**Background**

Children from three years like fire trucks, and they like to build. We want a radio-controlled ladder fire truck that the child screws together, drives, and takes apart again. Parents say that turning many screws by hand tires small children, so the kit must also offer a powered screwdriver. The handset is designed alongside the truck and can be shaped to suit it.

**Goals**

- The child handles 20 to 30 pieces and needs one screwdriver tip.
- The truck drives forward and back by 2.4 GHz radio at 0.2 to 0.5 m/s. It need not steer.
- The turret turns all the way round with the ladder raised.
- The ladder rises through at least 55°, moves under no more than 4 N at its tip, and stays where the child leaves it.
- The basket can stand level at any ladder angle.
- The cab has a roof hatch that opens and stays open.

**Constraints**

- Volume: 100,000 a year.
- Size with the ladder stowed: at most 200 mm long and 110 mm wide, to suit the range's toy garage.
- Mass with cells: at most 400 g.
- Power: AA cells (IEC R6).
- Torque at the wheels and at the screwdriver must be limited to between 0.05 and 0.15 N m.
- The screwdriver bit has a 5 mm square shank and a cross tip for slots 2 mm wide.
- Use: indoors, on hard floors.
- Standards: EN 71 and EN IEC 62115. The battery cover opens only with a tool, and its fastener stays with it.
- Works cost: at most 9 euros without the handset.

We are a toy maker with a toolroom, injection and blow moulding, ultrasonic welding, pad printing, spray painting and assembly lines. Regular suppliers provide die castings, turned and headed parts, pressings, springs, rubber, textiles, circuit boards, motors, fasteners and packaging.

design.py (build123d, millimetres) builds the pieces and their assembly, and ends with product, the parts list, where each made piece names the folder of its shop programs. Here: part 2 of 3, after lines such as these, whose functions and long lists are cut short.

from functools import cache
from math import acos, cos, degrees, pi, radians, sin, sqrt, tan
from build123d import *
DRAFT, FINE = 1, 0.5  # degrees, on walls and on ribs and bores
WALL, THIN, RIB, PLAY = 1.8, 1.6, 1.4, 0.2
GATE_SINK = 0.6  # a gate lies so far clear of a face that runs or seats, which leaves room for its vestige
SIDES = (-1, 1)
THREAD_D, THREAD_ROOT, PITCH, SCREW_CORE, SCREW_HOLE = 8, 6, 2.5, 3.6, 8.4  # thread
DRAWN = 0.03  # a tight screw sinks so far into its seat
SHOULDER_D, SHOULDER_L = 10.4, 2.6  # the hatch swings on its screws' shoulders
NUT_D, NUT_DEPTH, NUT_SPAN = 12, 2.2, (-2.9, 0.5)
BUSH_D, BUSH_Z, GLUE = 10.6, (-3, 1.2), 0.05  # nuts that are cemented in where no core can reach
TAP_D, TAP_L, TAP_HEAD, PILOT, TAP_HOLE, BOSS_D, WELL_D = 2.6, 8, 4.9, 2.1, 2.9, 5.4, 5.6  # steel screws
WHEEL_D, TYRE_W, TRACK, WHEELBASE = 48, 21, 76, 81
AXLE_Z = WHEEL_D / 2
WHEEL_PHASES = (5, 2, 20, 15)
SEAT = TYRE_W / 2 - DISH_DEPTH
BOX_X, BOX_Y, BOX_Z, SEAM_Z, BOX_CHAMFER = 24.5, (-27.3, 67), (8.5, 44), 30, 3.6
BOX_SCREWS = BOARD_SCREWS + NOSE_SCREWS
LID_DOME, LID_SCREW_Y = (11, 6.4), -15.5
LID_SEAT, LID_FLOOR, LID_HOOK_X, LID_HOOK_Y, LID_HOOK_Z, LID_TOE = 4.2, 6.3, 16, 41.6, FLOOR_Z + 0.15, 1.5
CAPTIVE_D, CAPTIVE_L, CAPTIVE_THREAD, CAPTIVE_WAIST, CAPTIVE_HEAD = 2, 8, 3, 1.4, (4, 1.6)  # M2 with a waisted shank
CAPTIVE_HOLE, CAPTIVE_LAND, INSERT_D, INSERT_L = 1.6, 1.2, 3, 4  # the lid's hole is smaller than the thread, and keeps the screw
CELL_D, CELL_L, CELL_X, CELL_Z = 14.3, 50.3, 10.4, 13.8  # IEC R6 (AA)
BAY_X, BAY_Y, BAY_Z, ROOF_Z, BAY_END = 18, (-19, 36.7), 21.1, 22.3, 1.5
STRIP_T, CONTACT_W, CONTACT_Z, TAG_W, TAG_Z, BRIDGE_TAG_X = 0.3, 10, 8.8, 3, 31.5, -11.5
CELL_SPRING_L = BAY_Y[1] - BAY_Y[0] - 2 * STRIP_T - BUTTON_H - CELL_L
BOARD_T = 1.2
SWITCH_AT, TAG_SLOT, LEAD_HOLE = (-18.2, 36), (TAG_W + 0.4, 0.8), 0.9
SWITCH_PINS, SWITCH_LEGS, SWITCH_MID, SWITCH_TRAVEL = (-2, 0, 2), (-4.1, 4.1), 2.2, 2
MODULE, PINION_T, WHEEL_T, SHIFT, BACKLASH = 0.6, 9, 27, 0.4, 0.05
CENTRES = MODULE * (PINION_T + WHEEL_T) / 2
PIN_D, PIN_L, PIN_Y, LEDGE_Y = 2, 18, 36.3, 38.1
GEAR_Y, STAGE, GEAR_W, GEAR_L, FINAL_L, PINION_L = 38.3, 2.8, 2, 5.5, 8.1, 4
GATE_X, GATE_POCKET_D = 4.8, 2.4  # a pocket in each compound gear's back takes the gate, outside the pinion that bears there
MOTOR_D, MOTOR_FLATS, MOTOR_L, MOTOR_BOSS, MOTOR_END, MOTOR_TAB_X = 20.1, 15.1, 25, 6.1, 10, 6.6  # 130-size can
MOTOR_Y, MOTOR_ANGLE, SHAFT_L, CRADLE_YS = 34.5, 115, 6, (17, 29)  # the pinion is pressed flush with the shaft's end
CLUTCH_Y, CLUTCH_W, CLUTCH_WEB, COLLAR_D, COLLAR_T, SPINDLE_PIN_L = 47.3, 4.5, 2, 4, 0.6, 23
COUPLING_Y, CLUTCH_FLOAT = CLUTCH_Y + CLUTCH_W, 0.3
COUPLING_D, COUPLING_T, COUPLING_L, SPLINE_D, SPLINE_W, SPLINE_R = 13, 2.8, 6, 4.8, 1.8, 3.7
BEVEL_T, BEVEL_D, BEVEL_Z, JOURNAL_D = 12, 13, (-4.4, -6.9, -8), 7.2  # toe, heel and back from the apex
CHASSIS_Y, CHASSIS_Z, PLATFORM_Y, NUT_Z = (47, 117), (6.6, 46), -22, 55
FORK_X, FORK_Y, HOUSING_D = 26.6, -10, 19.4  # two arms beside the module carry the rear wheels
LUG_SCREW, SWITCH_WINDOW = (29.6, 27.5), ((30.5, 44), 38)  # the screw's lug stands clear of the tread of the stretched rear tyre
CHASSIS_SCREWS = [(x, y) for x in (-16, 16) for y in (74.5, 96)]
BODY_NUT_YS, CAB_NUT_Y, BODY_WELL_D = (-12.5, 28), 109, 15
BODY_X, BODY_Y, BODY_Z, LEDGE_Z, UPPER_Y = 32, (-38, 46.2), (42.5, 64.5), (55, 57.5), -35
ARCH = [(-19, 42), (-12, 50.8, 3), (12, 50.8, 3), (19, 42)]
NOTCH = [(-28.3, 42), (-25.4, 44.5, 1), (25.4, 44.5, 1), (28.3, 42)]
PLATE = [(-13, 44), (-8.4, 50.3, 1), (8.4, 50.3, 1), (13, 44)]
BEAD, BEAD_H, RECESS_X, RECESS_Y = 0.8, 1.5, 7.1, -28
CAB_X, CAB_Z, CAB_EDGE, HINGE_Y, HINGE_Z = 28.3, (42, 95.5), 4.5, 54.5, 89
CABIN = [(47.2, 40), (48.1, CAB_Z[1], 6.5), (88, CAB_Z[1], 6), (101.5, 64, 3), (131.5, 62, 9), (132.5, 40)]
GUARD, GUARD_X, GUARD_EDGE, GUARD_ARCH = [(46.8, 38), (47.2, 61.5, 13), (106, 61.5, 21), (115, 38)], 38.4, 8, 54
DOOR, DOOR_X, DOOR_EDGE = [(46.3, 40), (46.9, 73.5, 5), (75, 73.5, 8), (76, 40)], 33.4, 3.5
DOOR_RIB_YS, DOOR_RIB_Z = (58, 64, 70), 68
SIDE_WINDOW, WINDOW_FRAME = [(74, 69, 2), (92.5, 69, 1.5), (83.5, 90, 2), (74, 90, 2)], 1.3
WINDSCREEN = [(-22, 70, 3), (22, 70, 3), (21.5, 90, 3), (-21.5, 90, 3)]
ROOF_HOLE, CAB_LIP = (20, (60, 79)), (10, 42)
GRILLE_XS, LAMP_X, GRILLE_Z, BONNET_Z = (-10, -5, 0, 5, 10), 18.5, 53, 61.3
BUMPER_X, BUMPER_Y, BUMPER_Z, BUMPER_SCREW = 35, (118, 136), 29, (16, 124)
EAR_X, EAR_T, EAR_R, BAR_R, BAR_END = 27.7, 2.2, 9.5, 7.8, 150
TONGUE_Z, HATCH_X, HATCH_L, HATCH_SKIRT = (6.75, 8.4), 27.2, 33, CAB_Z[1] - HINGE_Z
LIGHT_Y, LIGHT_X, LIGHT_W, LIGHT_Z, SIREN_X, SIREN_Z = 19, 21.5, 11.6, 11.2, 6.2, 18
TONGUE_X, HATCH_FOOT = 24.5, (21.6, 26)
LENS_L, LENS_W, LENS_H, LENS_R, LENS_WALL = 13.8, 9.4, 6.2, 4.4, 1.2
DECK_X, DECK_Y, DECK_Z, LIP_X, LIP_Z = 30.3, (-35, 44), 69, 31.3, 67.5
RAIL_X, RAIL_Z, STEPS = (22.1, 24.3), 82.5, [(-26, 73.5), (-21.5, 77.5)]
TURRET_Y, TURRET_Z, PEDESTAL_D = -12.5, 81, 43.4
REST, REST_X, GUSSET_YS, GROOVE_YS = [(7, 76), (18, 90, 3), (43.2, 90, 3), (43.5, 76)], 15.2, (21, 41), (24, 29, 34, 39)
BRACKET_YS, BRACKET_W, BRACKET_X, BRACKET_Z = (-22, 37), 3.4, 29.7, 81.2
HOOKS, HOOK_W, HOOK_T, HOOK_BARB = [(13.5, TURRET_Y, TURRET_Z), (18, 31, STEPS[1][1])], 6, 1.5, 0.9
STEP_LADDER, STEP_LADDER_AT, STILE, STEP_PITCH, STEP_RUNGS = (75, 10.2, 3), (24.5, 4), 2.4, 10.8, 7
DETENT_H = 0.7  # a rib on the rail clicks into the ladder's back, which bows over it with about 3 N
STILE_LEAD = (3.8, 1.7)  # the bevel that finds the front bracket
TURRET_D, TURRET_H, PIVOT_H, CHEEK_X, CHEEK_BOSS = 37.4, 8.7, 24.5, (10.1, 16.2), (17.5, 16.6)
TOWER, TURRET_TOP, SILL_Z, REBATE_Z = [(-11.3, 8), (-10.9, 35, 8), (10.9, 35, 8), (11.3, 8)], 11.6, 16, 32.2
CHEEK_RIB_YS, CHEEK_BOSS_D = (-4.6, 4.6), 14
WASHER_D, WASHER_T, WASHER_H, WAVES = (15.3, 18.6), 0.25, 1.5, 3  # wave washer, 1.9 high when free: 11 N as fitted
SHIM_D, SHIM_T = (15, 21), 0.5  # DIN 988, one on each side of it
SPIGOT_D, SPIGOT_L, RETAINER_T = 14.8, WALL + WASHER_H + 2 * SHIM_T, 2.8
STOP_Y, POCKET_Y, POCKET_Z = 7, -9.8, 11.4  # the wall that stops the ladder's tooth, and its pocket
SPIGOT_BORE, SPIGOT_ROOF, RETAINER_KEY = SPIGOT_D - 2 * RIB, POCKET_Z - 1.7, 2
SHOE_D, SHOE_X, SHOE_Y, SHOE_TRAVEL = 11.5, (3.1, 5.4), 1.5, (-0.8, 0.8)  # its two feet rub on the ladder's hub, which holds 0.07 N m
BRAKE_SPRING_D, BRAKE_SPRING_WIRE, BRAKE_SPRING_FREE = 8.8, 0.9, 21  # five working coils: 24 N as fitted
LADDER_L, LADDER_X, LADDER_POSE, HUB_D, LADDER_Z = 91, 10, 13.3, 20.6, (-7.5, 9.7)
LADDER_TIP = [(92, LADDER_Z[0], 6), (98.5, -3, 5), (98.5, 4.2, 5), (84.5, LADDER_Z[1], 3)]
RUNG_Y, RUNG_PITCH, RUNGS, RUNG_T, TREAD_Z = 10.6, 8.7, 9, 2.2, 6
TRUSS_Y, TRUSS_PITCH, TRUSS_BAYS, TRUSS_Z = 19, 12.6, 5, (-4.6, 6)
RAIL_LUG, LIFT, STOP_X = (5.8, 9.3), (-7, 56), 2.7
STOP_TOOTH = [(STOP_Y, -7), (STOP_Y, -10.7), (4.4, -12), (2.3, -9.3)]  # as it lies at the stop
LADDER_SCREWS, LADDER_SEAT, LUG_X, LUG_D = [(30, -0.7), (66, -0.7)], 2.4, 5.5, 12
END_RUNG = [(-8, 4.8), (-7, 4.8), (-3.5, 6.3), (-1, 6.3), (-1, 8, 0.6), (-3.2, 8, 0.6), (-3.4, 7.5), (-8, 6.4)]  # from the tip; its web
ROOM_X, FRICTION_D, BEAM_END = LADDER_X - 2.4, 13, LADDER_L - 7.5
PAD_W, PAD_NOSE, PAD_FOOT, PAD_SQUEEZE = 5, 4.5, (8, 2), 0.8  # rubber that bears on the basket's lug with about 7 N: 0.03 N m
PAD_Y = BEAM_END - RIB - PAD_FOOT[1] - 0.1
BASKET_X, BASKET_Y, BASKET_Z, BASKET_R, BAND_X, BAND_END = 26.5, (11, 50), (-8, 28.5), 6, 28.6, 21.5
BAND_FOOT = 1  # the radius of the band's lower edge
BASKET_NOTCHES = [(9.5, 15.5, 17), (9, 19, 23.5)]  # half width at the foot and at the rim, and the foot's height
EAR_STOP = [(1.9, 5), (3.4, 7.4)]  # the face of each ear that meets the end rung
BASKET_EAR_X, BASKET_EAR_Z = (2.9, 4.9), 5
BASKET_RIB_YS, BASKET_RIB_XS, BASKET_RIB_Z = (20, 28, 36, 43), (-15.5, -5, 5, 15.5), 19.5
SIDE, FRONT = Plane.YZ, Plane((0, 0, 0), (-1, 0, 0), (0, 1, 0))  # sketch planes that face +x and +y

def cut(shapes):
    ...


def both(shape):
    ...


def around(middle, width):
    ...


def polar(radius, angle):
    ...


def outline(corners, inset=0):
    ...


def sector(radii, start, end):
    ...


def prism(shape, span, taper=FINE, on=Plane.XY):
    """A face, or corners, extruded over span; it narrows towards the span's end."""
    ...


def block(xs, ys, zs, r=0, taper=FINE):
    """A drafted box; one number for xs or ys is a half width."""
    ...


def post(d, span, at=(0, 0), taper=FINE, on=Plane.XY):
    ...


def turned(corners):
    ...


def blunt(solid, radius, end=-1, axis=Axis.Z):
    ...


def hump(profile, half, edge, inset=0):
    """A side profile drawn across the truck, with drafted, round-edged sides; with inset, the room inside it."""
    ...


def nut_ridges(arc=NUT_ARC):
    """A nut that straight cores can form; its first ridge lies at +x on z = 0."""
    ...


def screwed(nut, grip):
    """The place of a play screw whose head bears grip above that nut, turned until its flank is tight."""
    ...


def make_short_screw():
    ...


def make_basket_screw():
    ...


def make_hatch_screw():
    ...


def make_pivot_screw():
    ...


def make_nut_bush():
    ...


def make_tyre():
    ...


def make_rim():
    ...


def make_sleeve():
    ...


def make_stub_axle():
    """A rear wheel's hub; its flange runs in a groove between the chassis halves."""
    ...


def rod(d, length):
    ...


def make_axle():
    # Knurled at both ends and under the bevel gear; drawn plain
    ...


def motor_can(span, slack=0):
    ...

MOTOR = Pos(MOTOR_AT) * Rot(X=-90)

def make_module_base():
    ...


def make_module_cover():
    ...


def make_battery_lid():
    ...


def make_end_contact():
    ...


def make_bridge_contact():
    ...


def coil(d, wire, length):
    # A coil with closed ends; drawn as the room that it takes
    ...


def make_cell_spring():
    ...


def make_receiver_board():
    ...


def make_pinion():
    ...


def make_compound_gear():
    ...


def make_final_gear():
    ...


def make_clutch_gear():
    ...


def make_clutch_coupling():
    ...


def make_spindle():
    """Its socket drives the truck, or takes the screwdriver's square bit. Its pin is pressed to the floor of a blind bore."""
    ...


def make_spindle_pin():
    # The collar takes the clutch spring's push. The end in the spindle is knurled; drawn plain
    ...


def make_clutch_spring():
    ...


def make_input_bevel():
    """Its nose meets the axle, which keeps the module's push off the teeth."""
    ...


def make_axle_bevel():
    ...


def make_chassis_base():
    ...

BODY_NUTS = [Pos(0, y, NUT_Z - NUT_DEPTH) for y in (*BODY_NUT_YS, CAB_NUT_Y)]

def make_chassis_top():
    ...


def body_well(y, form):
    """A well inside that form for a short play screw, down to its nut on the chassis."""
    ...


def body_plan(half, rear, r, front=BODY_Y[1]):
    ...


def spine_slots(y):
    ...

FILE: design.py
def body_openings():
    """Wheel arches, and the notches for the module, the chassis and the cab's lip."""
    front, deck = around(BODY_Y[1], 6), CHASSIS_Z[1]
    return [prism(ARCH, (-40, 40), 0, SIDE), prism(NOTCH, (BODY_Y[0] - 2, BODY_Y[0] + 9), 0, FRONT),
            block(FORK_X + 0.3, front, (BODY_Z[0], deck + PLAY), taper=2), block(CAB_LIP[0] + 0.3, front, (BODY_Z[0], deck + WALL), taper=2),
            *spine_slots(BODY_Y[1])]


def make_rear_body():
    (foot, top), (rear, front) = BODY_Z, BODY_Y
    (arch_y, _), (crown_y, crown_z, _) = ARCH[3], ARCH[2]
    rise = [(arch_y + 0.3, foot + BEAD_H), (crown_y + 0.8, crown_z + BEAD_H, 4)]
    bead = [(rear - 2, foot), (front, foot), (front, foot + BEAD_H), *rise, *[(-y, *rest) for y, *rest in reversed(rise)], (rear - 2, foot + BEAD_H)]
    recess = [(-RECESS_X, UPPER_Y - 2), (RECESS_X, UPPER_Y - 2), (RECESS_X, RECESS_Y, 6), (-RECESS_X, RECESS_Y, 6)]
    with BuildPart() as body:
        add(prism(body_plan(BODY_X, rear, 8.5), (foot, LEDGE_Z[1]), DRAFT))
        cut(prism([(rear, LEDGE_Z[0] - PLAY), (UPPER_Y, LEDGE_Z[1]), (rear, LEDGE_Z[1])], (-40, 40), 0, SIDE))
        upper = prism(body_plan(BODY_X - 0.6, UPPER_Y - PLAY, 8.5, front - 0.4), (LEDGE_Z[0], top), DRAFT)
        add(upper.fillet(2.5, upper.edges().group_by(Axis.Z)[-1].sort_by(Axis.Y)[:-1]))
        add(prism(bead, (-40, 40), 0, SIDE) & prism(body_plan(BODY_X + BEAD, rear - BEAD, 9.3, front - 0.3), (foot, top), DRAFT))
        add(prism(PLATE, (rear - 1, rear + 1), 0, FRONT) & block(20, (rear - 0.3, 0), (foot, top), taper=DRAFT))
        cut(prism(body_plan(BODY_X - WALL, rear + WALL, 6.7, front - WALL), (foot, LEDGE_Z[0] - 0.6), DRAFT))
        cut(prism(body_plan(BODY_X - 0.6 - WALL, UPPER_Y + THIN, 7, front - 0.4 - WALL), (LEDGE_Z[0] - 1, top - WALL), DRAFT)
            - prism(outline(recess, -WALL), (top, LEDGE_Z[1] - WALL), DRAFT))
        cut(prism(recess, (top, LEDGE_Z[1] - 0.1), DRAFT))
        cut(body_openings())
        for y in BODY_NUT_YS:
            body_well(y, upper)
        for x, y, _ in HOOKS:
            cut(both(block((x - HOOK_T - HOOK_BARB - 0.5, x + 0.1), around(y, HOOK_W + 0.4), (top - WALL, top), taper=0)))
    return body.part


@cache
def cab_form(inset=0):
    humps = [hump(*sizes, inset) for sizes in ((CABIN, CAB_X, CAB_EDGE), (GUARD, GUARD_X, GUARD_EDGE), (DOOR, DOOR_X, DOOR_EDGE))]
    return (humps[0] + humps[1] + humps[2]).solid()


def cab_openings():
    """Wheel arches, and the notch for the chassis."""
    return [post(GUARD_ARCH, (-45, 45), (WHEELBASE, AXLE_Z), 0, SIDE), block(FORK_X + 0.3, around(CABIN[0][0], 6), (CAB_Z[0] - 1, CHASSIS_Z[1]), taper=2),
            *spine_slots(CABIN[0][0])]


def side_windows():
    return both(prism(SIDE_WINDOW, (CAB_X - 4.2, CAB_X + 2), 0, SIDE))


def windscreen():
    return prism(WINDSCREEN, (CABIN[2][0] - 2, CABIN[3][0] + 2), 0, FRONT)


CAB_NUT_X = EAR_X - PLAY - BUSH_Z[1]
CAB_NUTS = [Pos(s * CAB_NUT_X, HINGE_Y, HINGE_Z) * Rot(Z=90 - 90 * s) * Rot(Y=90) * Rot(Z=65) for s in SIDES]


def bush_seat(nut, out):
    return nut * post(BUSH_D + 2 * GLUE, (BUSH_Z[0] - GLUE, out) if out > 0 else (BUSH_Z[1] + GLUE, out), taper=0)


def make_cab():
    foot, top = CAB_Z
    nose, hinge = CABIN[-1][0], (HINGE_Y, HINGE_Z)
    pads = both(block((CAB_NUT_X + BUSH_Z[0] + PLAY, CAB_X), (CABIN[0][0], HINGE_Y + NUT_D / 2 + 1), (top, HINGE_Z - NUT_D / 2 - 1), taper=DRAFT))
    with BuildPart() as cab:
        add(cab_form())
        add(both(post(NUT_D + 1, (CAB_X - 4, EAR_X - PLAY), hinge, 0, SIDE)))
        add(both(blunt(prism(outline(SIDE_WINDOW, -WINDOW_FRAME), (CAB_X - 2, CAB_X + 0.3), 0, SIDE), 0.5, axis=Axis.X)))
        for y in DOOR_RIB_YS:
            add(both(blunt(post(3.2, (foot + 12, DOOR_RIB_Z), (DOOR_X - 0.6, y)), 1.3)))
        add([blunt(block(around(x, 2.6), (nose - 3, nose + 0.8), (foot, GRILLE_Z), 1, 3), 0.4) for x in GRILLE_XS])
        add(both(prism([(LAMP_X - 4, foot), (LAMP_X + 4, foot), (LAMP_X + 3.8, GRILLE_Z, 3.5), (LAMP_X - 3.8, GRILLE_Z, 3.5)], (nose - 3, nose + 2), 0, FRONT)
                 & block(30, (0, nose + 0.8), (foot, top), taper=3)))
        cut([bush_seat(nut, 2) for nut in CAB_NUTS])
        cut(cab_form(WALL) - pads)
        split(bisect_by=Plane.XY.offset(foot))
        cut(cab_openings() + side_windows() + [windscreen(), block(*ROOF_HOLE, (top - 2.5, top), 3, 0)])
        add(block(CAB_LIP[0], (CAB_LIP[1], CABIN[0][0] + 1), (CHASSIS_Z[1], CHASSIS_Z[1] + WALL), taper=0))
        body_well(CAB_NUT_Y, cab_form(WALL / 2))
        add(both(post(BOSS_D + 0.4, (BONNET_Z, foot), BUMPER_SCREW)))
        cut(both(post(PILOT, (foot, BONNET_Z - 1), BUMPER_SCREW)))
    return cab.part


def bumper_form(inset=0):
    rear, front = BUMPER_Y
    plan = [(-BUMPER_X, rear, 3), (BUMPER_X, rear, 3), (BUMPER_X, front, 8), (-BUMPER_X, front, 8)]
    return blunt(prism(outline(plan, inset), (BUMPER_Z, CAB_Z[0] - inset), DRAFT), 2.5 - inset)


def make_bumper():
    with BuildPart() as bumper:
        add(bumper_form())
        cut([bumper_form(WALL), *both(post(TAP_HOLE, (BUMPER_Z, CAB_Z[0]), BUMPER_SCREW, 0))])
    return bumper.part

def make_hatch_hinge():
    half, (low, high) = EAR_X + EAR_T, TONGUE_Z
    with BuildPart() as hinge:
        add(post(2 * EAR_R, (-half, half), taper=0, on=SIDE))
        cut(block(EAR_X + 0.1, 12, (-EAR_R, EAR_R + 1)))
        add(prism(sector((BAR_R, EAR_R), 90, BAR_END), (-half, half), 0, SIDE))
        add(prism([(-0.5, BAR_R), (0, low), (LIGHT_Y + 4, low), (LIGHT_Y + 4, high), (1.4, high), (1.4, EAR_R - 0.3), (0, EAR_R), (-0.5, EAR_R - 0.3)], (-TONGUE_X, TONGUE_X), 0, SIDE))
        cut([post(SHOULDER_D + PLAY, (-half, half), taper=0, on=SIDE), post(TAP_HOLE, (low, high), (0, LIGHT_Y), 0)])
    return hinge.part


LENS_X = SIREN_X + 0.1 + LENS_L / 2


def lens_plan(inset):
    half, w, r = LENS_L / 2 - inset, LENS_W / 2 - inset, LENS_R - inset
    return [(-half, -w), (half, -w, r), (half, w, r), (-half, w)]

def make_hatch():
    under, rear = TONGUE_Z[1], 1.5
    plan = [(-HATCH_X, rear - 9), (HATCH_X, rear - 9), (HATCH_X, HATCH_L, 5), (-HATCH_X, HATCH_L, 5)]
    ys = around(LIGHT_Y, LIGHT_W)
    siren = [(ys[0] + 0.2, LIGHT_Z - 1), (ys[0] + 0.6, SIREN_Z, 4), (ys[1] - 0.6, SIREN_Z, 4), (ys[1] - 0.2, LIGHT_Z - 1)]
    with BuildPart() as hatch:
        add(blunt(prism(plan, (HATCH_SKIRT, EAR_R), DRAFT), 2.6))
        add(blunt(block(LIGHT_X, ys, (under, LIGHT_Z), 4.5, DRAFT), 0.6))
        add(hump(siren, SIREN_X + 0.05, 0.8))
        add(both(Pos(LENS_X, LIGHT_Y) * prism(lens_plan(LENS_WALL + GLUE), (under, LIGHT_Z + 1.2), 0)))
        cut(both(Pos(LENS_X, LIGHT_Y) * prism(lens_plan(2 * LENS_WALL), (under, LIGHT_Z - 0.2), DRAFT)))
        cut(both(block((SIREN_X + GLUE, SIREN_X + LENS_WALL + 0.1), around(LIGHT_Y, GATE_POCKET_D), (LIGHT_Z, LIGHT_Z - GATE_SINK), taper=0)))  # under each lens's gate
        cut(blunt(prism(outline(plan, RIB), (HATCH_SKIRT, under), DRAFT), 1))
        cut(block(SIREN_X - RIB, around(LIGHT_Y, LIGHT_W - 3.4), (under, SIREN_Z - 2.4), 1) - post(BOSS_D, (SIREN_Z, under), (0, LIGHT_Y)))
        cut(post(PILOT, (under, SIREN_Z - WALL), (0, LIGHT_Y)))
        cut(block(40, (rear - 10, rear), (0, 12), taper=0))
        add(both(post(2.4, (under + 0.5, HATCH_SKIRT), HATCH_FOOT, 0)))  # feet that rest on the roof
    return hatch.part


def lens_form(inset=0):
    solid = prism(lens_plan(inset), (0, LENS_H - inset))
    return solid.fillet(LENS_R - inset - 0.2, solid.edges().group_by(Axis.Z)[-1].sort_by(Axis.X)[1:])


def make_beacon_lens():
    with BuildPart() as lens:
        add(lens_form())
        cut(lens_form(LENS_WALL))
    return lens.part


def hook_windows():
    """Openings over the deck's barbs, down to their sloping catch faces."""
    catch, lean = BODY_Z[1] - WALL, tan(radians(FINE))
    return [side for x, y, top in HOOKS for side in both(prism(
        [(x, catch + 0.08), (x + RIB, catch + 0.08 - RIB * 0.7), (x + RIB + (top + 1 - catch) * lean, top + 1), (x - (top + 1 - catch) * lean, top + 1)],
        around(-y, HOOK_W + 0.4), 0, Plane.XZ))]


def bracket_windows():
    """The side ladders pass through these; they are open below, for the core."""
    x, thick = STEP_LADDER_AT[0], STEP_LADDER[2]
    return [side for y in BRACKET_YS for side in both(block((x - 0.2, x + thick + 0.25), around(y, BRACKET_W + 0.3), (BODY_Z[1] + 1, DECK_Z + STEP_LADDER[1] + PLAY)))]


def deck_room():
    foot, (rear, front) = BODY_Z[1], DECK_Y
    rooms = [block(RAIL_X[0] + 0.2 - k * PLAY, (y + WALL, front - WALL - 0.1 * (k + 1)), (foot, z - WALL)) for k, (y, z) in enumerate(STEPS)]
    rooms += [post(PEDESTAL_D - 2 * WALL, (foot, TURRET_Z - WALL), (0, TURRET_Y), DRAFT), hump([(3, 71), *REST[1:3], (REST[3][0], 71)], REST_X, 2.2, WALL)]
    return block(DECK_X - WALL, (rear + WALL, front - WALL), (foot, DECK_Z - WALL), 1.2, DRAFT).fuse(*rooms).clean()


def make_deck():
    foot, (rear, front) = BODY_Z[1], DECK_Y
    rail = [(rear + 0.3, DECK_Z - 1), (rear + 0.8, RAIL_Z, 6), (front - 0.8, RAIL_Z, 3), (front - 0.3, DECK_Z - 1)]
    gusset = [(REST_X - 2, 77), (RAIL_X[0] + 1, 77), (RAIL_X[0] + 1, RAIL_Z - 2), (REST_X - 1, REST[1][1] - 0.4), (REST_X - 2, REST[1][1] - 0.4)]
    bracket = [(RAIL_X[1] - 1, DECK_Z - 1), (BRACKET_X, DECK_Z - 1), (BRACKET_X - 0.2, BRACKET_Z, 2.6), (RAIL_X[1] - 1, BRACKET_Z)]
    with BuildPart() as deck:
        add(blunt(block(DECK_X, DECK_Y, (foot, DECK_Z), 3, DRAFT), 0.6))
        add(blunt(block(LIP_X, (rear + 3, front - 0.5), (foot, LIP_Z), 0.8, DRAFT), 0.5))
        add(both(prism(rail, (0, 30), 0, SIDE) & block(RAIL_X, 60, (DECK_Z - 1, RAIL_Z + 1))))
        add([block(RAIL_X[0] + 1 - k * PLAY, (y, front - 0.4 - 0.1 * k), (DECK_Z - 1, z), taper=DRAFT) for k, (y, z) in enumerate(STEPS)])
        add(blunt(post(PEDESTAL_D, (DECK_Z - 1, TURRET_Z), (0, TURRET_Y), DRAFT), 2))
        add(hump(REST, REST_X, 2.2))
        cut([post(1.6, (-20, 20), (y, REST[1][1] + 0.3), 0, SIDE) for y in GROOVE_YS])
        for y in GUSSET_YS:
            add(both(prism(gusset, around(-y, 4), 0, Plane.XZ) & block(30, around(y, 2.4), (77, 91))))
        for y in BRACKET_YS:
            add(both(prism(bracket, around(-y, 5), 0, Plane.XZ) & block(35, around(y, BRACKET_W), (DECK_Z - 1, RAIL_Z))))
        x, y = STEP_LADDER_AT
        add(both(prism([(x - 1, y - DETENT_H - 1.1), (x + DETENT_H, y - 0.1), (x + DETENT_H, y + 0.1), (x - 1, y + DETENT_H + 1.1)], (DECK_Z - 1, BRACKET_Z - 2))))
        cut(deck_room())
        cut(bracket_windows())
        for x, y, top in HOOKS:
            tip = foot - WALL - 3.6
            add(both(block((x - HOOK_T - 0.15, x + HOOK_BARB + 0.15), around(y, HOOK_W + 0.2), (top - 1, tip))))
            cut(both(prism([(x - 0.4, tip), (x + 1.2, tip), (x + 1.2, tip + 2.8)], around(-y, 8), 0, Plane.XZ)))
        cut(hook_windows())
        cut(post(SPIGOT_D + PLAY, (foot, TURRET_Z), (0, TURRET_Y), 0))
    return deck.part


def detent_groove():
    return prism([(-DETENT_H - 0.3, 0), (DETENT_H + 0.3, 0), (0.2, DETENT_H + 0.1), (-0.2, DETENT_H + 0.1)], around(0, STEP_LADDER[1]), 0, FRONT)


def make_side_ladder():
    length, width, thick = STEP_LADDER
    with BuildPart() as ladder:
        with BuildSketch():
            with Locations(*[(0, s * (width - STILE) / 2) for s in SIDES]):
                RectangleRounded(length, STILE, 0.5)
            with GridLocations(STEP_PITCH, 0, STEP_RUNGS, 1):
                Rectangle(STILE, width - STILE)
            fillet(vertices().filter_by(lambda v: abs(v.X) < length / 2 - 1 and abs(v.Y) < width / 2 - 1), 0.6)
        extrude(amount=thick, taper=DRAFT)
        lead = [(length / 2 - STILE_LEAD[0], thick), (length / 2, thick), (length / 2, thick - STILE_LEAD[1])]
        cut([detent_groove(), prism(lead, around(0, width), 0, Plane.XZ)])
    return ladder.part


# ---- Turret, ladder and basket

TURRET_NUT = Pos(CHEEK_X[1] + BUSH_Z[0], 0, PIVOT_H) * Rot(Y=-90) * Rot(Z=20)
PIVOT_GRIP = TURRET_NUT.position.X + CHEEK_BOSS[0] - DRAWN  # the screw draws the cheeks onto the hub


def turret_room():
    cheek = [(-9, 5), (-8.7, REBATE_Z - THIN, 6), (8.7, REBATE_Z - THIN, 6), (9, 5)]
    cheeks = both(prism(cheek, (0, 20), 0, SIDE) & block((CHEEK_X[0] + THIN, CHEEK_X[1] - WALL), 12, (5, REBATE_Z)))
    r = TURRET_D / 2 - WALL
    base = turned([(0, 0), (r, 0), (r - 0.15, TURRET_H - 1), (r - 3, TURRET_TOP - WALL), (0, TURRET_TOP - WALL)])
    return base.fuse(*cheeks).clean()


def make_turret():
    r, pivot, floor = TURRET_D / 2, (0, PIVOT_H), POCKET_Z - 1
    with BuildPart() as turret:
        add(turned([(0, 0), (r - 0.4, 0), (r, 0.4), (r - 0.15, TURRET_H, 1), (r - 4, TURRET_TOP, 3), (0, TURRET_TOP)]))
        add(hump(TOWER, CHEEK_X[1], 3.5))
        add(post(CHEEK_BOSS_D, (-12, -CHEEK_BOSS[0]), pivot, 0, SIDE))
        add(post(CHEEK_BOSS_D, (12, CHEEK_BOSS[1]), pivot, 0, SIDE))
        for y in CHEEK_RIB_YS:
            add(both(blunt(post(4, (TURRET_H - 1, PIVOT_H - 4), (CHEEK_X[1] - 0.9, y)), 1.7)))
        gap = block(15, 15, (SILL_Z, 40), taper=0) + block(15, (POCKET_Y, STOP_Y + 0.05), (SILL_Z + 1, POCKET_Z), taper=DRAFT)
        cut(gap & block(CHEEK_X[0] + 0.19, 20, (40, 10)))
        cut(block(CHEEK_X[0] + 2.2, 20, (40, REBATE_Z), taper=2))  # the ladder's lugs run here
        cut(turret_room())
        add(post(SPIGOT_D + 0.1, (floor, -SPIGOT_L)))
        cut(post(SPIGOT_BORE, (-SPIGOT_L, SPIGOT_ROOF)) - post(BOSS_D + 0.2, (floor, -SPIGOT_L)))
        cut(both(block((SHOE_X[0] - 0.1, SHOE_X[1] + 0.1), SHOE_Y + 0.1, (SPIGOT_ROOF, POCKET_Z), taper=0)))
        cut(both(block((SPIGOT_BORE / 2 - 1, SPIGOT_D), RETAINER_KEY / 2 + 0.1, (-SPIGOT_L, THIN + PLAY - SPIGOT_L), taper=0)))
        cut([post(PILOT, (-SPIGOT_L, floor - 1)), post(SCREW_HOLE, (-20, 20), pivot, 0, SIDE), bush_seat(TURRET_NUT, -5)])
    return turret.part


def make_turret_retainer():
    """Two keys enter the spigot, so that it can't undo its screw; its ring seats the brake's spring."""
    with BuildPart() as retainer:
        add([post(SHIM_D[1], (-RETAINER_T, 0), taper=DRAFT), post(SPIGOT_BORE - 0.3, (0, THIN), taper=0), block(SPIGOT_D / 2 - PLAY, RETAINER_KEY / 2, (0, THIN), taper=0)])
        cut([post(BRAKE_SPRING_D + 0.4, (0, THIN), taper=0), post(TAP_HOLE, (-RETAINER_T, 0), taper=0)])
    return retainer.part


SHOE_TOP, SHOE_FOOT = SPIGOT_ROOF - SHOE_TRAVEL[1], THIN - SPIGOT_L - SHOE_TRAVEL[0]
BRAKE_SPRING_L = SHOE_TOP - THIN + SPIGOT_L


def make_brake_shoe():
    """A cup that slides in the spigot; its feet stand through the turret's floor and are hollowed to fit the ladder's hub."""
    with BuildPart() as shoe:
        add(post(SHOE_D + PLAY, (SHOE_FOOT, SHOE_TOP)))
        add(both(block(SHOE_X, SHOE_Y, (SHOE_TOP, PIVOT_H - HUB_D / 2 + 0.5), taper=0)))
        cut(post(HUB_D, (-LADDER_X, LADDER_X), (0, PIVOT_H), 0, SIDE))
        cut([post(BRAKE_SPRING_D + 0.6, (SHOE_FOOT, SHOE_TOP - THIN)), post(BOSS_D + 0.6, (SHOE_FOOT, SHOE_TOP), taper=0)])
    return shoe.part


def make_brake_spring():
    return coil(BRAKE_SPRING_D, BRAKE_SPRING_WIRE, BRAKE_SPRING_L)


LADDER_NUT = Pos(LUG_X + NUT_SPAN[1] + 0.1, LADDER_L, 0) * Rot(Y=-90)


def ladder_profile(inset=0):
    low, high = LADDER_Z
    beam = outline([(0, low), *LADDER_TIP, (0, high)], inset)
    return (beam + Face(Wire.make_circle(HUB_D / 2 - inset))).face()


def ladder_channel():
    """The trough between the rails, on the +x half."""
    trough = outline([(0, TREAD_Z), (LADDER_L + 12, TREAD_Z), (LADDER_L + 12, 14), (0, 14)]) - Face(Wire.make_circle(HUB_D / 2 + 0.05))
    tip = [(BEAM_END, -12), (LADDER_L + 12, -12), (LADDER_L + 12, TREAD_Z + 1), (BEAM_END, TREAD_Z + 1)]
    return prism(trough.face(), (0, LADDER_X - THIN), FINE, SIDE) + prism(tip, (0, ROOM_X), FINE, SIDE)


@cache
def ladder_half():
    tip, (low, high) = (LADDER_L, 0), TRUSS_Z
    with BuildPart() as half:
        add(blunt(prism(ladder_profile(), (0, LADDER_X), FINE, SIDE), 0.5, axis=Axis.X))
        panel = (ladder_profile(1.5) - Face(Wire.make_circle(HUB_D / 2)) - Pos(*tip) * Face(Wire.make_circle(5.6))).faces().sort_by(SortBy.AREA)[-1]
        cut(prism(panel, (LADDER_X - 0.5, LADDER_X), 0, SIDE))
        for k, (base, apex) in enumerate(((low, high - 1.5), (high, low + 1.5))):
            with Locations(*[(0, TRUSS_Y + (bay + k / 2) * TRUSS_PITCH) for bay in range(TRUSS_BAYS)]):
                cut(prism([(-4.4, base), (4.4, base), (0, apex)], (LADDER_X - 1.2, LADDER_X), 0, SIDE))
        add(post(FRICTION_D, (ROOM_X, CHEEK_X[0]), taper=0, on=SIDE))
        add(blunt(post(1.6, (ROOM_X + 1, CHEEK_X[0] + 1.4), RAIL_LUG, 0, SIDE), 0.5, axis=Axis.X))
        add(Rot(X=-LADDER_POSE - LIFT[1]) * prism(STOP_TOOTH, (0, STOP_X), FINE, SIDE))
        room = outline([(0, LADDER_Z[0] + THIN), (LADDER_L, LADDER_Z[0] + THIN), (LADDER_L, TREAD_Z - THIN), (0, TREAD_Z - THIN)])
        cut(prism((room + Face(Wire.make_circle(HUB_D / 2 - THIN))).face(), (0, ROOM_X), FINE, SIDE))
        cut(ladder_channel())
        for y in (PAD_Y - RIB + 0.05, BEAM_END - RIB):  # two walls trap the pad's foot
            add(prism([(y, LADDER_Z[0] + 1), (y + RIB, LADDER_Z[0] + 1), (y + RIB, TREAD_Z - 1), (y, TREAD_Z - 1)], (ROOM_X + 0.4, 0), FINE, SIDE))
        cut(block(PAD_W / 2 + 0.1, (BEAM_END - RIB - 0.1, BEAM_END + 1), around(0, PAD_NOSE + PLAY), taper=0))
        foot, top = TREAD_Z - 1, LADDER_Z[1] - 0.1
        rung = [(-RUNG_T / 2, foot), (RUNG_T / 2, foot), (RUNG_T / 2, top, 0.8), (-RUNG_T / 2, top, 0.8)]
        with Locations(*[(0, RUNG_Y + k * RUNG_PITCH) for k in range(RUNGS)]):
            add(blunt(prism(rung, (LADDER_X - 1, 0), FINE, SIDE), 0.4, 0, Axis.X))
        add(Pos(Y=LADDER_L) * prism(END_RUNG, (LADDER_X - 1, 0), FINE, SIDE))  # stops the basket
        add([post(LUG_D, (ROOM_X, 0), on=SIDE), post(LUG_D - 1, (ROOM_X + 1, LUG_X), tip, 0, SIDE)])
        cut([post(SCREW_HOLE + 0.16, (LADDER_X + 1, 0), on=SIDE), post(SCREW_HOLE, (0, LADDER_X), tip, 0, SIDE)])
    return half.part


def make_ladder_left():
    with BuildPart() as half:
        add(ladder_half().mirror(Plane.YZ))
        for at in LADDER_SCREWS:
            add(post(BOSS_D, (-ROOM_X - 0.4, LADDER_SEAT - THIN), at, DRAFT, SIDE))
            cut(post(PILOT, (LADDER_SEAT - THIN, 0.2 - ROOM_X), at, DRAFT, SIDE))
    return half.part


def make_ladder_right():
    with BuildPart() as half:
        add(ladder_half())
        for y, z in LADDER_SCREWS:
            well = [(y + u * (WELL_D / 2 + RIB), z + v * 6) for u, v in ((-1, -1), (1, -1), (1, 1), (-1, 1))]
            add(prism(well, (ROOM_X + 0.4, 0), DRAFT, SIDE))
            cut([post(WELL_D + 0.3, (LADDER_X, LADDER_SEAT), (y, z), DRAFT, SIDE), post(TAP_HOLE, (0, LADDER_X), (y, z), 0, SIDE),
                 post(BOSS_D - 0.1, (0, LADDER_SEAT - THIN), (y, z), 0, SIDE)])
        with Locations(LADDER_NUT):
            add(nut_ridges())
    return half.part


def make_friction_pad():
    (foot_h, foot_t), nose = PAD_FOOT, LADDER_L - (LUG_D - PLAY) / 2 + PAD_SQUEEZE - PAD_Y
    half = [(0, foot_h / 2), (foot_t, foot_h / 2), (foot_t, PAD_NOSE / 2), (nose, PAD_NOSE / 2, 0.5)]
    with BuildPart() as pad:
        add(prism(half + [(u, -v, *r) for u, v, *r in reversed(half)], around(0, PAD_W), FINE, SIDE))
    return pad.part


def basket_ear():
    with BuildSketch() as ear:
        Circle(LUG_D / 2)
        Polygon((-1, -5.9), (BASKET_Y[0] + 1, BASKET_Z[0]), (BASKET_Y[0] + 1, BASKET_EAR_Z), *EAR_STOP[::-1], align=None)
    return ear.face()


def make_basket():
    (rear, front), (foot, top), middle = BASKET_Y, BASKET_Z, sum(BASKET_Y) / 2
    with BuildPart() as basket:
        add(block(BASKET_X, BASKET_Y, (foot, top + 1), BASKET_R, DRAFT))
        cut(block(BASKET_X - 2.3, (rear + 2.3, front - 2.3), (top + 1, 0.2), BASKET_R - 2, FINE))
        for (low, wide, z), ys in zip(BASKET_NOTCHES, ((0, middle), (middle, front + 5))):
            edge = [(low, z, 4), (wide, top, 4), (40, top), (40, top + 2)]
            cut(prism(edge + [(-x, *rest) for x, *rest in reversed(edge)], ys, 0, FRONT))
        fillet([e for e in basket.edges() if e.bounding_box().min.Z > 10], 0.6)
        band = blunt(block(BAND_X, (rear - 0.8, front + 2), (foot, 0.3), BASKET_R, DRAFT), 1.2)
        add(blunt(band, BAND_FOOT, 0) - block(BAND_END, (0, rear + 1), (1, foot - 1), taper=2))
        for y in BASKET_RIB_YS:
            add(both(blunt(post(4, (0, BASKET_RIB_Z), (BASKET_X - 0.5, y), DRAFT), 1.5) & block((BASKET_X - 1.5, 40), 60, (0, top), taper=0)))
        for x in BASKET_RIB_XS:
            add(blunt(post(4, (0, BASKET_RIB_Z - 2), (x, front - 0.5), DRAFT), 1.5) & block(40, (front - 1.5, 60), (0, top), taper=0))
            pad = [(x - 2.2, 0), (x + 2.2, 0), (x + 2, BASKET_RIB_Z - 1, 1.9), (x - 2, BASKET_RIB_Z - 1, 1.9)]
            add(prism(pad, (front - 4, front - 2), 0, FRONT) & block(30, (front - 2.9, 60), (0, top)))
        cut(block(BAND_X - WALL, (rear + WALL, front + 2 - WALL), (foot, -1.5), BASKET_R, DRAFT))
        add(both(prism(basket_ear(), (0, 9), 0, SIDE) & block(BASKET_EAR_X, 20, (foot, 8))))
        add(post(LUG_D - PLAY, (-BASKET_EAR_X[1] + 0.2, BASKET_EAR_X[1] - 0.2), taper=0, on=SIDE))
        add(both(post(LUG_D - PLAY, (BASKET_EAR_X[1] - 0.2, LUG_X - PLAY / 2), taper=45, on=SIDE)))  # the lead-in between the ladder's lugs
        cut(post(SCREW_HOLE, (-9, 9), taper=0, on=SIDE))
    return basket.part


# ---- Bought parts

def make_tapping_screw():
    with BuildPart() as screw:
        add(turned([(0, -TAP_L), (0.25, -TAP_L), (TAP_D / 2, 2.1 - TAP_L), (TAP_D / 2, 0), (TAP_HEAD / 2, 0), (TAP_HEAD / 2, 2.15, 1), (0, 2.15)]))
        cut([block(1.3, 0.3, (2.2, 0.9), taper=5), block(0.3, 1.3, (2.2, 0.9), taper=5)])
    return screw.part

def make_captive_screw():
    (head_d, head_h), r, waist, top = CAPTIVE_HEAD, CAPTIVE_D / 2, CAPTIVE_WAIST / 2, CAPTIVE_THREAD - CAPTIVE_L
    with BuildPart() as screw:
        add(turned([(0, -CAPTIVE_L), (r - 0.2, -CAPTIVE_L), (r, 0.2 - CAPTIVE_L), (r, top), (waist, top), (waist, 0), (head_d / 2, 0), (head_d / 2, head_h, 0.8), (0, head_h)]))
        cut([block(1.1, 0.25, (head_h, 0.6), taper=5), block(0.25, 1.1, (head_h, 0.6), taper=5)])
    return screw.part


def make_insert():
    with BuildPart() as insert:
        add(post(INSERT_D, (0, -INSERT_L), taper=0))
        cut(post(CAPTIVE_D, (0, -INSERT_L), taper=0))
    return insert.part


def make_wave_washer():
    wave = (WASHER_H - WASHER_T) / 2
    rims = [Edge.make_spline([(*polar(d / 2, a), wave + wave * cos(radians(WAVES * a))) for a in range(0, 360, 10)], periodic=True) for d in WASHER_D]
    with BuildPart() as washer:
        extrude(Face.make_surface_from_curves(*rims), amount=WASHER_T, dir=(0, 0, 1))
    return washer.part


def make_shim():
    with BuildPart() as shim:
        add(post(SHIM_D[1], (0, SHIM_T), taper=0))
        cut(post(SHIM_D[0], (0, SHIM_T), taper=0))
    return shim.part


def make_cell():
    with BuildPart() as cell:
        add(turned([(0, 0), (CELL_D / 2, 0, 0.5), (CELL_D / 2, CELL_L - 1.2, 0.5), (2.55, CELL_L - 1.2), (2.55, CELL_L), (0, CELL_L)]))
    return cell.part


def make_motor():
    with BuildPart() as motor:
        add([blunt(motor_can((5 - MOTOR_L, 0)), 0.9), motor_can((-MOTOR_L, 5 - MOTOR_L), -0.5), post(MOTOR_BOSS, (0, 1.6), taper=0),
             post(MOTOR_END, (-MOTOR_L - 2, -MOTOR_L), taper=0)])
        add(both(block(around(MOTOR_TAB_X, 0.4), 1, (-MOTOR_L, -MOTOR_L - 3), taper=0)))
        cut(post(PIN_D + 0.04, (-2.6, 2), taper=0))
    return motor.part


def make_motor_shaft():
    # The motor is ordered with a knurl under the pinion; drawn plain
    with BuildPart() as shaft:
        add(post(PIN_D, (-2.5, SHAFT_L), taper=0))
    return shaft.part


def make_switch_body():
    with BuildPart() as body:
        add(block(4.3, 2.25, (0, 2 * SWITCH_MID), taper=0))
        cut(block(2.1, (-3, -1.25), around(SWITCH_MID, 1.7), taper=0))
        add([block(around(x, 0.6), 0.2, (-3.2, 0), taper=0) for x in SWITCH_PINS] + [block(around(x, 0.3), 0.55, (-3, 0), taper=0) for x in SWITCH_LEGS])
    return body.part


def make_switch_lever():
    with BuildPart() as lever:
        add(block((-SWITCH_TRAVEL, 0), (-6.25, -1.3), around(SWITCH_MID, 1.5), taper=0))
    return lever.part


# ---- Places

def ahead(x, y, turn=0):
    """On a lengthwise shaft at axle height."""
    return Pos(x, y, AXLE_Z) * Rot(X=-90) * Rot(Z=turn)


def meshed(turn, towards):
    """The turn of a pinion that lies in that direction from a wheel with this turn."""
    return towards + 180 + 180 / PINION_T - (turn - towards) * WHEEL_T / PINION_T


THIRD_TURN = meshed(0, 0)
SECOND_TURN = meshed(THIRD_TURN, 180)
FIRST_TURN = meshed(SECOND_TURN, 0)
PINION_TURN = meshed(FIRST_TURN, -MOTOR_ANGLE)
CELL_SEATS = [Pos(s * CELL_X, y + s * STRIP_T, CELL_Z) * Rot(X=-90 * s) for s, y in zip(SIDES, BAY_Y[::-1])]
WHEELS = [Pos(s * TRACK / 2, y, AXLE_Z) * Rot(Y=90 * s) * Rot(Z=turn) for (y, s), turn in zip([(y, s) for y in (0, WHEELBASE) for s in SIDES], WHEEL_PHASES)]
SWITCH = Pos(*SWITCH_AT, SEAM_Z) * Rot(Z=-90)
HINGE = Pos(0, HINGE_Y, HINGE_Z)
TURRET = Pos(0, TURRET_Y, TURRET_Z)
LADDER = TURRET * Pos(Z=PIVOT_H) * Rot(X=LADDER_POSE)
BASKET = LADDER * Pos(Y=LADDER_L) * Rot(X=-LADDER_POSE)
UPWARD = Rot(X=180)

if __name__ == "__main__":
    tyre, rim, sleeve, stub, short, steel = make_tyre(), make_rim(), make_sleeve(), make_stub_axle(), make_short_screw(), make_tapping_screw()
    gear, end_contact, cell, cell_spring, lens = make_compound_gear(), make_end_contact(), make_cell(), make_cell_spring(), make_beacon_lens()
    side_ladder, hatch_screw, bush, shim = make_side_ladder(), make_hatch_screw(), make_nut_bush(), make_shim()
    assembly = Compound(children=[
        Pos() * make_module_base(),  # Module base-1
        Pos() * make_module_cover(),  # Module cover-1
        Pos() * make_battery_lid(),  # Battery lid-1
        *[Pos(s * CELL_X, BAY_Y[0]) * end_contact for s in SIDES],  # End contact
        Pos(Y=BAY_Y[1]) * Rot(Z=180) * make_bridge_contact(),  # Bridge contact-1
        *[seat * cell_spring for seat in CELL_SEATS],  # Cell spring
        *[seat * Pos(Z=CELL_SPRING_L) * cell for seat in CELL_SEATS],  # Cell
        Pos(0, LID_SCREW_Y, BOX_Z[0]) * UPWARD * make_insert(),  # Insert-1
        Pos(0, LID_SCREW_Y, LID_SEAT) * UPWARD * make_captive_screw(),  # Captive screw-1
        Pos(Z=SEAM_Z - BOARD_T) * make_receiver_board(),  # Receiver board-1
        SWITCH * make_switch_body(),  # Switch body-1
        SWITCH * make_switch_lever(),  # Switch lever-1
        MOTOR * make_motor(),  # Motor-1
        MOTOR * make_motor_shaft(),  # Motor shaft-1
        MOTOR * Pos(Z=SHAFT_L - PINION_L) * Rot(Z=PINION_TURN) * make_pinion(),  # Pinion-1
        *[ahead(x, GEAR_Y + k * STAGE, turn) * gear for k, (x, turn) in enumerate(((CENTRES, FIRST_TURN), (0, SECOND_TURN)))],  # Compound gear
        ahead(CENTRES, GEAR_Y + 2 * STAGE, THIRD_TURN) * make_final_gear(),  # Final gear-1
        ahead(CENTRES, PIN_Y) * rod(PIN_D, PIN_L),  # Gear pin-1
        ahead(0, PIN_Y) * make_spindle_pin(),  # Spindle pin-1
        ahead(0, CLUTCH_Y) * make_clutch_gear(),  # Clutch gear-1
        ahead(0, COUPLING_Y) * make_clutch_coupling(),  # Clutch coupling-1
        ahead(0, COUPLING_Y + COUPLING_T) * make_clutch_spring(),  # Clutch spring-1
        ahead(0, COUPLING_Y) * make_spindle(),  # Spindle-1
        Pos() * make_chassis_base(),  # Chassis base-1
        Pos() * make_chassis_top(),  # Chassis top-1
        ahead(0, WHEELBASE) * make_input_bevel(),  # Input bevel-1
        Pos(0, WHEELBASE, AXLE_Z) * Rot(Y=-90) * Rot(Z=180 / BEVEL_T) * make_axle_bevel(),  # Axle bevel-1
        Pos(0, WHEELBASE, AXLE_Z) * Rot(Y=-90) * make_axle(),  # Axle-1
        *[wheel * Pos(Z=SEAT - THIN) * stub for wheel in WHEELS[:2]],  # Stub axle
        *[wheel * Pos(Z=SEAT - THIN) * sleeve for wheel in WHEELS[2:]],  # Sleeve
        *[wheel * rim for wheel in WHEELS],  # Rim
        *[wheel * tyre for wheel in WHEELS],  # Tyre
        *[screwed(nut, THIN + NUT_DEPTH) * short for nut in [wheel * Pos(Z=SEAT - THIN - NUT_DEPTH) for wheel in WHEELS] + BODY_NUTS],  # Short screw
        Pos() * make_rear_body(),  # Rear body-1
        Pos() * make_cab(),  # Cab-1
        Pos() * make_bumper(),  # Bumper-1
        HINGE * make_hatch_hinge(),  # Hatch hinge-1
        HINGE * make_hatch(),  # Hatch-1
        *[HINGE * Pos(s * LENS_X, LIGHT_Y, LIGHT_Z) * Rot(Z=90 - 90 * s) * lens for s in SIDES],  # Beacon lens
        *[screwed(nut, BUSH_Z[1] + SHOULDER_L - DRAWN) * hatch_screw for nut in CAB_NUTS],  # Hatch screw
        *[nut * bush for nut in (*CAB_NUTS, TURRET * TURRET_NUT)],  # Nut bush
        Pos() * make_deck(),  # Deck-1
        *[Pos(s * STEP_LADDER_AT[0], STEP_LADDER_AT[1], DECK_Z + STEP_LADDER[1] / 2) * Rot(Y=90 * s) * Rot(Z=90) * side_ladder for s in SIDES],  # Side ladder
        TURRET * make_turret(),  # Turret-1
        TURRET * make_brake_shoe(),  # Brake shoe-1
        TURRET * Pos(Z=-SPIGOT_L) * make_brake_spring(),  # Brake spring-1
        *[TURRET * Pos(Z=z) * shim for z in (-WALL - SHIM_T, -SPIGOT_L)],  # Shim
        TURRET * Pos(Z=SHIM_T - SPIGOT_L) * make_wave_washer(),  # Wave washer-1
        TURRET * Pos(Z=-SPIGOT_L) * make_turret_retainer(),  # Turret retainer-1
        screwed(TURRET * TURRET_NUT, PIVOT_GRIP) * make_pivot_screw(),  # Pivot screw-1
        LADDER * make_ladder_left(),  # Ladder left-1
        LADDER * make_ladder_right(),  # Ladder right-1
        LADDER * Pos(Y=PAD_Y) * make_friction_pad(),  # Friction pad-1
        screwed(LADDER * LADDER_NUT, LADDER_NUT.position.X + LADDER_X) * make_basket_screw(),  # Basket screw-1
        BASKET * make_basket(),  # Basket-1
        *[Pos(*at, SEAM_Z + THIN) * steel for at in BOX_SCREWS],  # Tapping screw
        *[Pos(*at, AXLE_Z + THIN) * steel for at in CHASSIS_SCREWS],  # Tapping screw
        *[Pos(s * LUG_SCREW[0], LUG_SCREW[1], AXLE_Z + THIN) * steel for s in SIDES],  # Tapping screw
        *[Pos(s * BUMPER_SCREW[0], BUMPER_SCREW[1], CAB_Z[0] - WALL) * UPWARD * steel for s in SIDES],  # Tapping screw
        HINGE * Pos(0, LIGHT_Y, TONGUE_Z[0]) * UPWARD * steel,  # Tapping screw-14
        TURRET * Pos(Z=-SPIGOT_L - RETAINER_T) * UPWARD * steel,  # Tapping screw-15
        *[LADDER * Pos(LADDER_SEAT, *at) * Rot(Y=90) * steel for at in LADDER_SCREWS],  # Tapping screw
    ])

    def made(colour, material, *names):
        return {name: {"folder": name.lower().replace(" ", "_"), "material": material, "finish": colour} for name in names}

    def copies(name, first, last):
        return [f"{name}-{k}" for k in range(first, last + 1)]

    def put(names, way=(0, 0, 1), travel=30, **more):
        return {"put": [names] if isinstance(names, str) else names, "from": way, "travel": travel, **more}

    def screw_in(name, at, way, length):
        return put(name, way, length + 2, lead=PITCH, at=at)

    def group(name, first, *steps):
        return {"group": name, "steps": [{"put": [first] if isinstance(first, str) else first}, *steps]}

    def hinge(name, at, axis, on="frame", **more):
        return {"name": name, "type": "hinge", "on": on, "moves": name, "at": at, "axis": axis, **more}

    def wheel_copies(k):
        return [f"{name}-{k}" for name in ("Rim", "Tyre", "Short screw")]

    def spring(name, place, length, body, other=None):
        return {"copy": name, "from": [body, place.position], "to": [other or body, (place * Pos(Z=length)).position]}

    UP, DOWN, LEFT, RIGHT, FORE, AFT = (0, 0, 1), (0, 0, -1), (-1, 0, 0), (1, 0, 0), (0, 1, 0), (0, -1, 0)
    RED, WHITE, GREY, BLACK, NATURAL = "#e2231a plastic", "#f2f2f0 plastic", "#7c7d84 plastic", "#1d1d1f plastic", "#ece8dc plastic"
    MOTOR_NAME, SWITCH_NAME = "small brushed DC motor 130, 3 V, 12000 rpm, knurled shaft", "slide switch SPDT, 8.6 x 4.4, 2 mm travel, lever 4, right angle"
    RATIO, TILT, HATCH_OPEN = -PINION_T / WHEEL_T, (-78, 45), 63
    SHAFTS = ["motor", "gear 1", "gear 2", "gear 3", "spindle"]
    GEARS = ["Pinion-1", "Compound gear-1", "Compound gear-2", "Final gear-1", "Clutch gear-1"]
    product = {
        "name": "Take-apart radio-controlled ladder truck",
        "yearly": 100000,
        "pieces": {
            **made(RED, "ABS", "Cab", "Rear body", "Rim", "Side ladder", "Ladder left", "Ladder right"),
            **made(WHITE, "ABS", "Deck", "Turret", "Basket", "Hatch", "Nut bush"),
            **made(GREY, "ABS", "Hatch hinge", "Bumper"),
            **made(GREY, "PP", "Short screw", "Hatch screw", "Pivot screw", "Basket screw"),
            **made(BLACK, "ABS", "Module base", "Module cover", "Battery lid", "Chassis base", "Chassis top"),
            **made(BLACK, "TPE", "Tyre"),
            **made("black rubber", "rubber EPDM", "Friction pad"),
            **made("#b3100c plastic", "PC", "Beacon lens"),  # the red is translucent
            **made(NATURAL, "acetal (POM)", "Compound gear", "Final gear", "Clutch coupling", "Spindle", "Axle bevel", "Sleeve", "Stub axle", "Turret retainer", "Brake shoe"),
            **made(NATURAL, "PA6", "Pinion", "Clutch gear", "Input bevel"),
            **made("zinc steel", "cold-heading steel C10C", "Axle", "Spindle pin"),
            **made("steel", "spring steel", "Clutch spring", "Brake spring"),
            **made("nickel", "spring steel", "Cell spring"),
            **made("nickel", "steel DC01", "End contact", "Bridge contact"),
            **made("green plastic", "FR4", "Receiver board"),
            "Motor": {"bought": MOTOR_NAME, "material": "steel", "finish": "zinc steel", "grams": 16.6},
            "Motor shaft": {"bought": MOTOR_NAME, "material": "steel", "finish": "steel", "grams": 0.27},
            "Switch body": {"bought": SWITCH_NAME, "material": "zinc steel", "finish": "zinc steel", "grams": 0.37},
            "Switch lever": {"bought": SWITCH_NAME, "material": "pom", "finish": "black plastic", "grams": 0.04},
            "Wave washer": {"bought": "wave spring washer for bearing 626, 18.6 x 15.3 x 0.25, 25 N", "material": "spring steel", "finish": "bright steel",
                            "grams": 0.17, "flexible": True},
            "Shim": {"bought": "shim ring 15 x 21 x 0.5, steel, DIN 988", "material": "steel strip, cold rolled", "finish": "steel", "grams": 0.67},
            "Cell": {"bought": "CELL AA"},
            "Insert": {"bought": f"INSERT M{CAPTIVE_D}x{INSERT_L}"},
            "Captive screw": {"bought": f"captive pan head screw M{CAPTIVE_D} x {CAPTIVE_L}, waisted shank, cross recess", "material": "steel", "finish": "zinc steel", "grams": 0.26,
                              "threads": [{"male": True, "d": CAPTIVE_D, "pitch": 0.4, "from": (0, 0, CAPTIVE_THREAD - CAPTIVE_L), "to": (0, 0, -CAPTIVE_L)}]},
            "Gear pin": {"bought": f"ISO2338 {PIN_D}x{PIN_L}"},
            "Tapping screw": {"bought": f"TAPPING {TAP_D}x{TAP_L}"},
        },
        "bodies": {
            # The child pulls out the module and undoes every play screw; they count with what they are fixed to
            "frame": ["Chassis base-1"],
            "switch": ["Switch lever-1"],
            "motor": ["Motor shaft-1", "Pinion-1"],
            **{f"gear {k}": [GEARS[k]] for k in (1, 2, 3)},
            # Under overload the clutch gear slips and the coupling slides back on its spring; the bevel's post has play in the socket
            "spindle": ["Spindle-1", "Spindle pin-1", "Clutch gear-1", "Clutch coupling-1", "Clutch spring-1", "Input bevel-1"],
            "left wheel": ["Stub axle-1", *wheel_copies(1)],
            "right wheel": ["Stub axle-2", *wheel_copies(2)],
            "front axle": ["Axle-1", "Axle bevel-1", *copies("Sleeve", 1, 2), *wheel_copies(3), *wheel_copies(4)],
            "hatch": ["Hatch hinge-1", "Hatch-1", *copies("Beacon lens", 1, 2), "Tapping screw-14"],
            # The wave washer and its shims lie free round the spigot and may slide on any face
            "turret": ["Turret-1", "Turret retainer-1", "Wave washer-1", "Shim-2", "Tapping screw-15", "Nut bush-3", "Pivot screw-1", "Brake spring-1"],
            "brake": ["Brake shoe-1"],
            "ladder": ["Ladder left-1", "Ladder right-1", "Friction pad-1", *copies("Tapping screw", 16, 17), "Basket screw-1"],
            "basket": ["Basket-1"],
        },
        "joins": [
            ["Pinion-1", "Motor shaft-1", "press"], ["Spindle pin-1", "Spindle-1", "press"], ["Axle bevel-1", "Axle-1", "press"],
            *[[f"Sleeve-{k}", "Axle-1", "press"] for k in (1, 2)],
            ["Insert-1", "Module base-1", "press"],  # set in hot
            ["Cell spring-1", "Bridge contact-1", "solder"], ["Cell spring-2", "End contact-2", "solder"],
            *[[f"Tyre-{k}", f"Rim-{k}", "press"] for k in (1, 2, 3, 4)],  # stretched on and keyed
            *[[name, "Receiver board-1", "solder"] for name in ("End contact-1", "End contact-2", "Bridge contact-1", "Switch body-1")],
            *[[f"Beacon lens-{k}", "Hatch-1", "glue"] for k in (1, 2)],
            *[[f"Nut bush-{k + 1}", name, "glue"] for k, name in enumerate(("Cab-1", "Cab-1", "Turret-1"))],
            *[[f"Side ladder-{k}", "Deck-1", "snap"] for k in (1, 2)],  # a detent that the hand overcomes either way
            ["Module base-1", "Chassis base-1", "snap"],  # a fingertip frees the latch
            ["Deck-1", "Rear body-1", "snap"],  # sloping barbs, which a hard pull frees
        ],
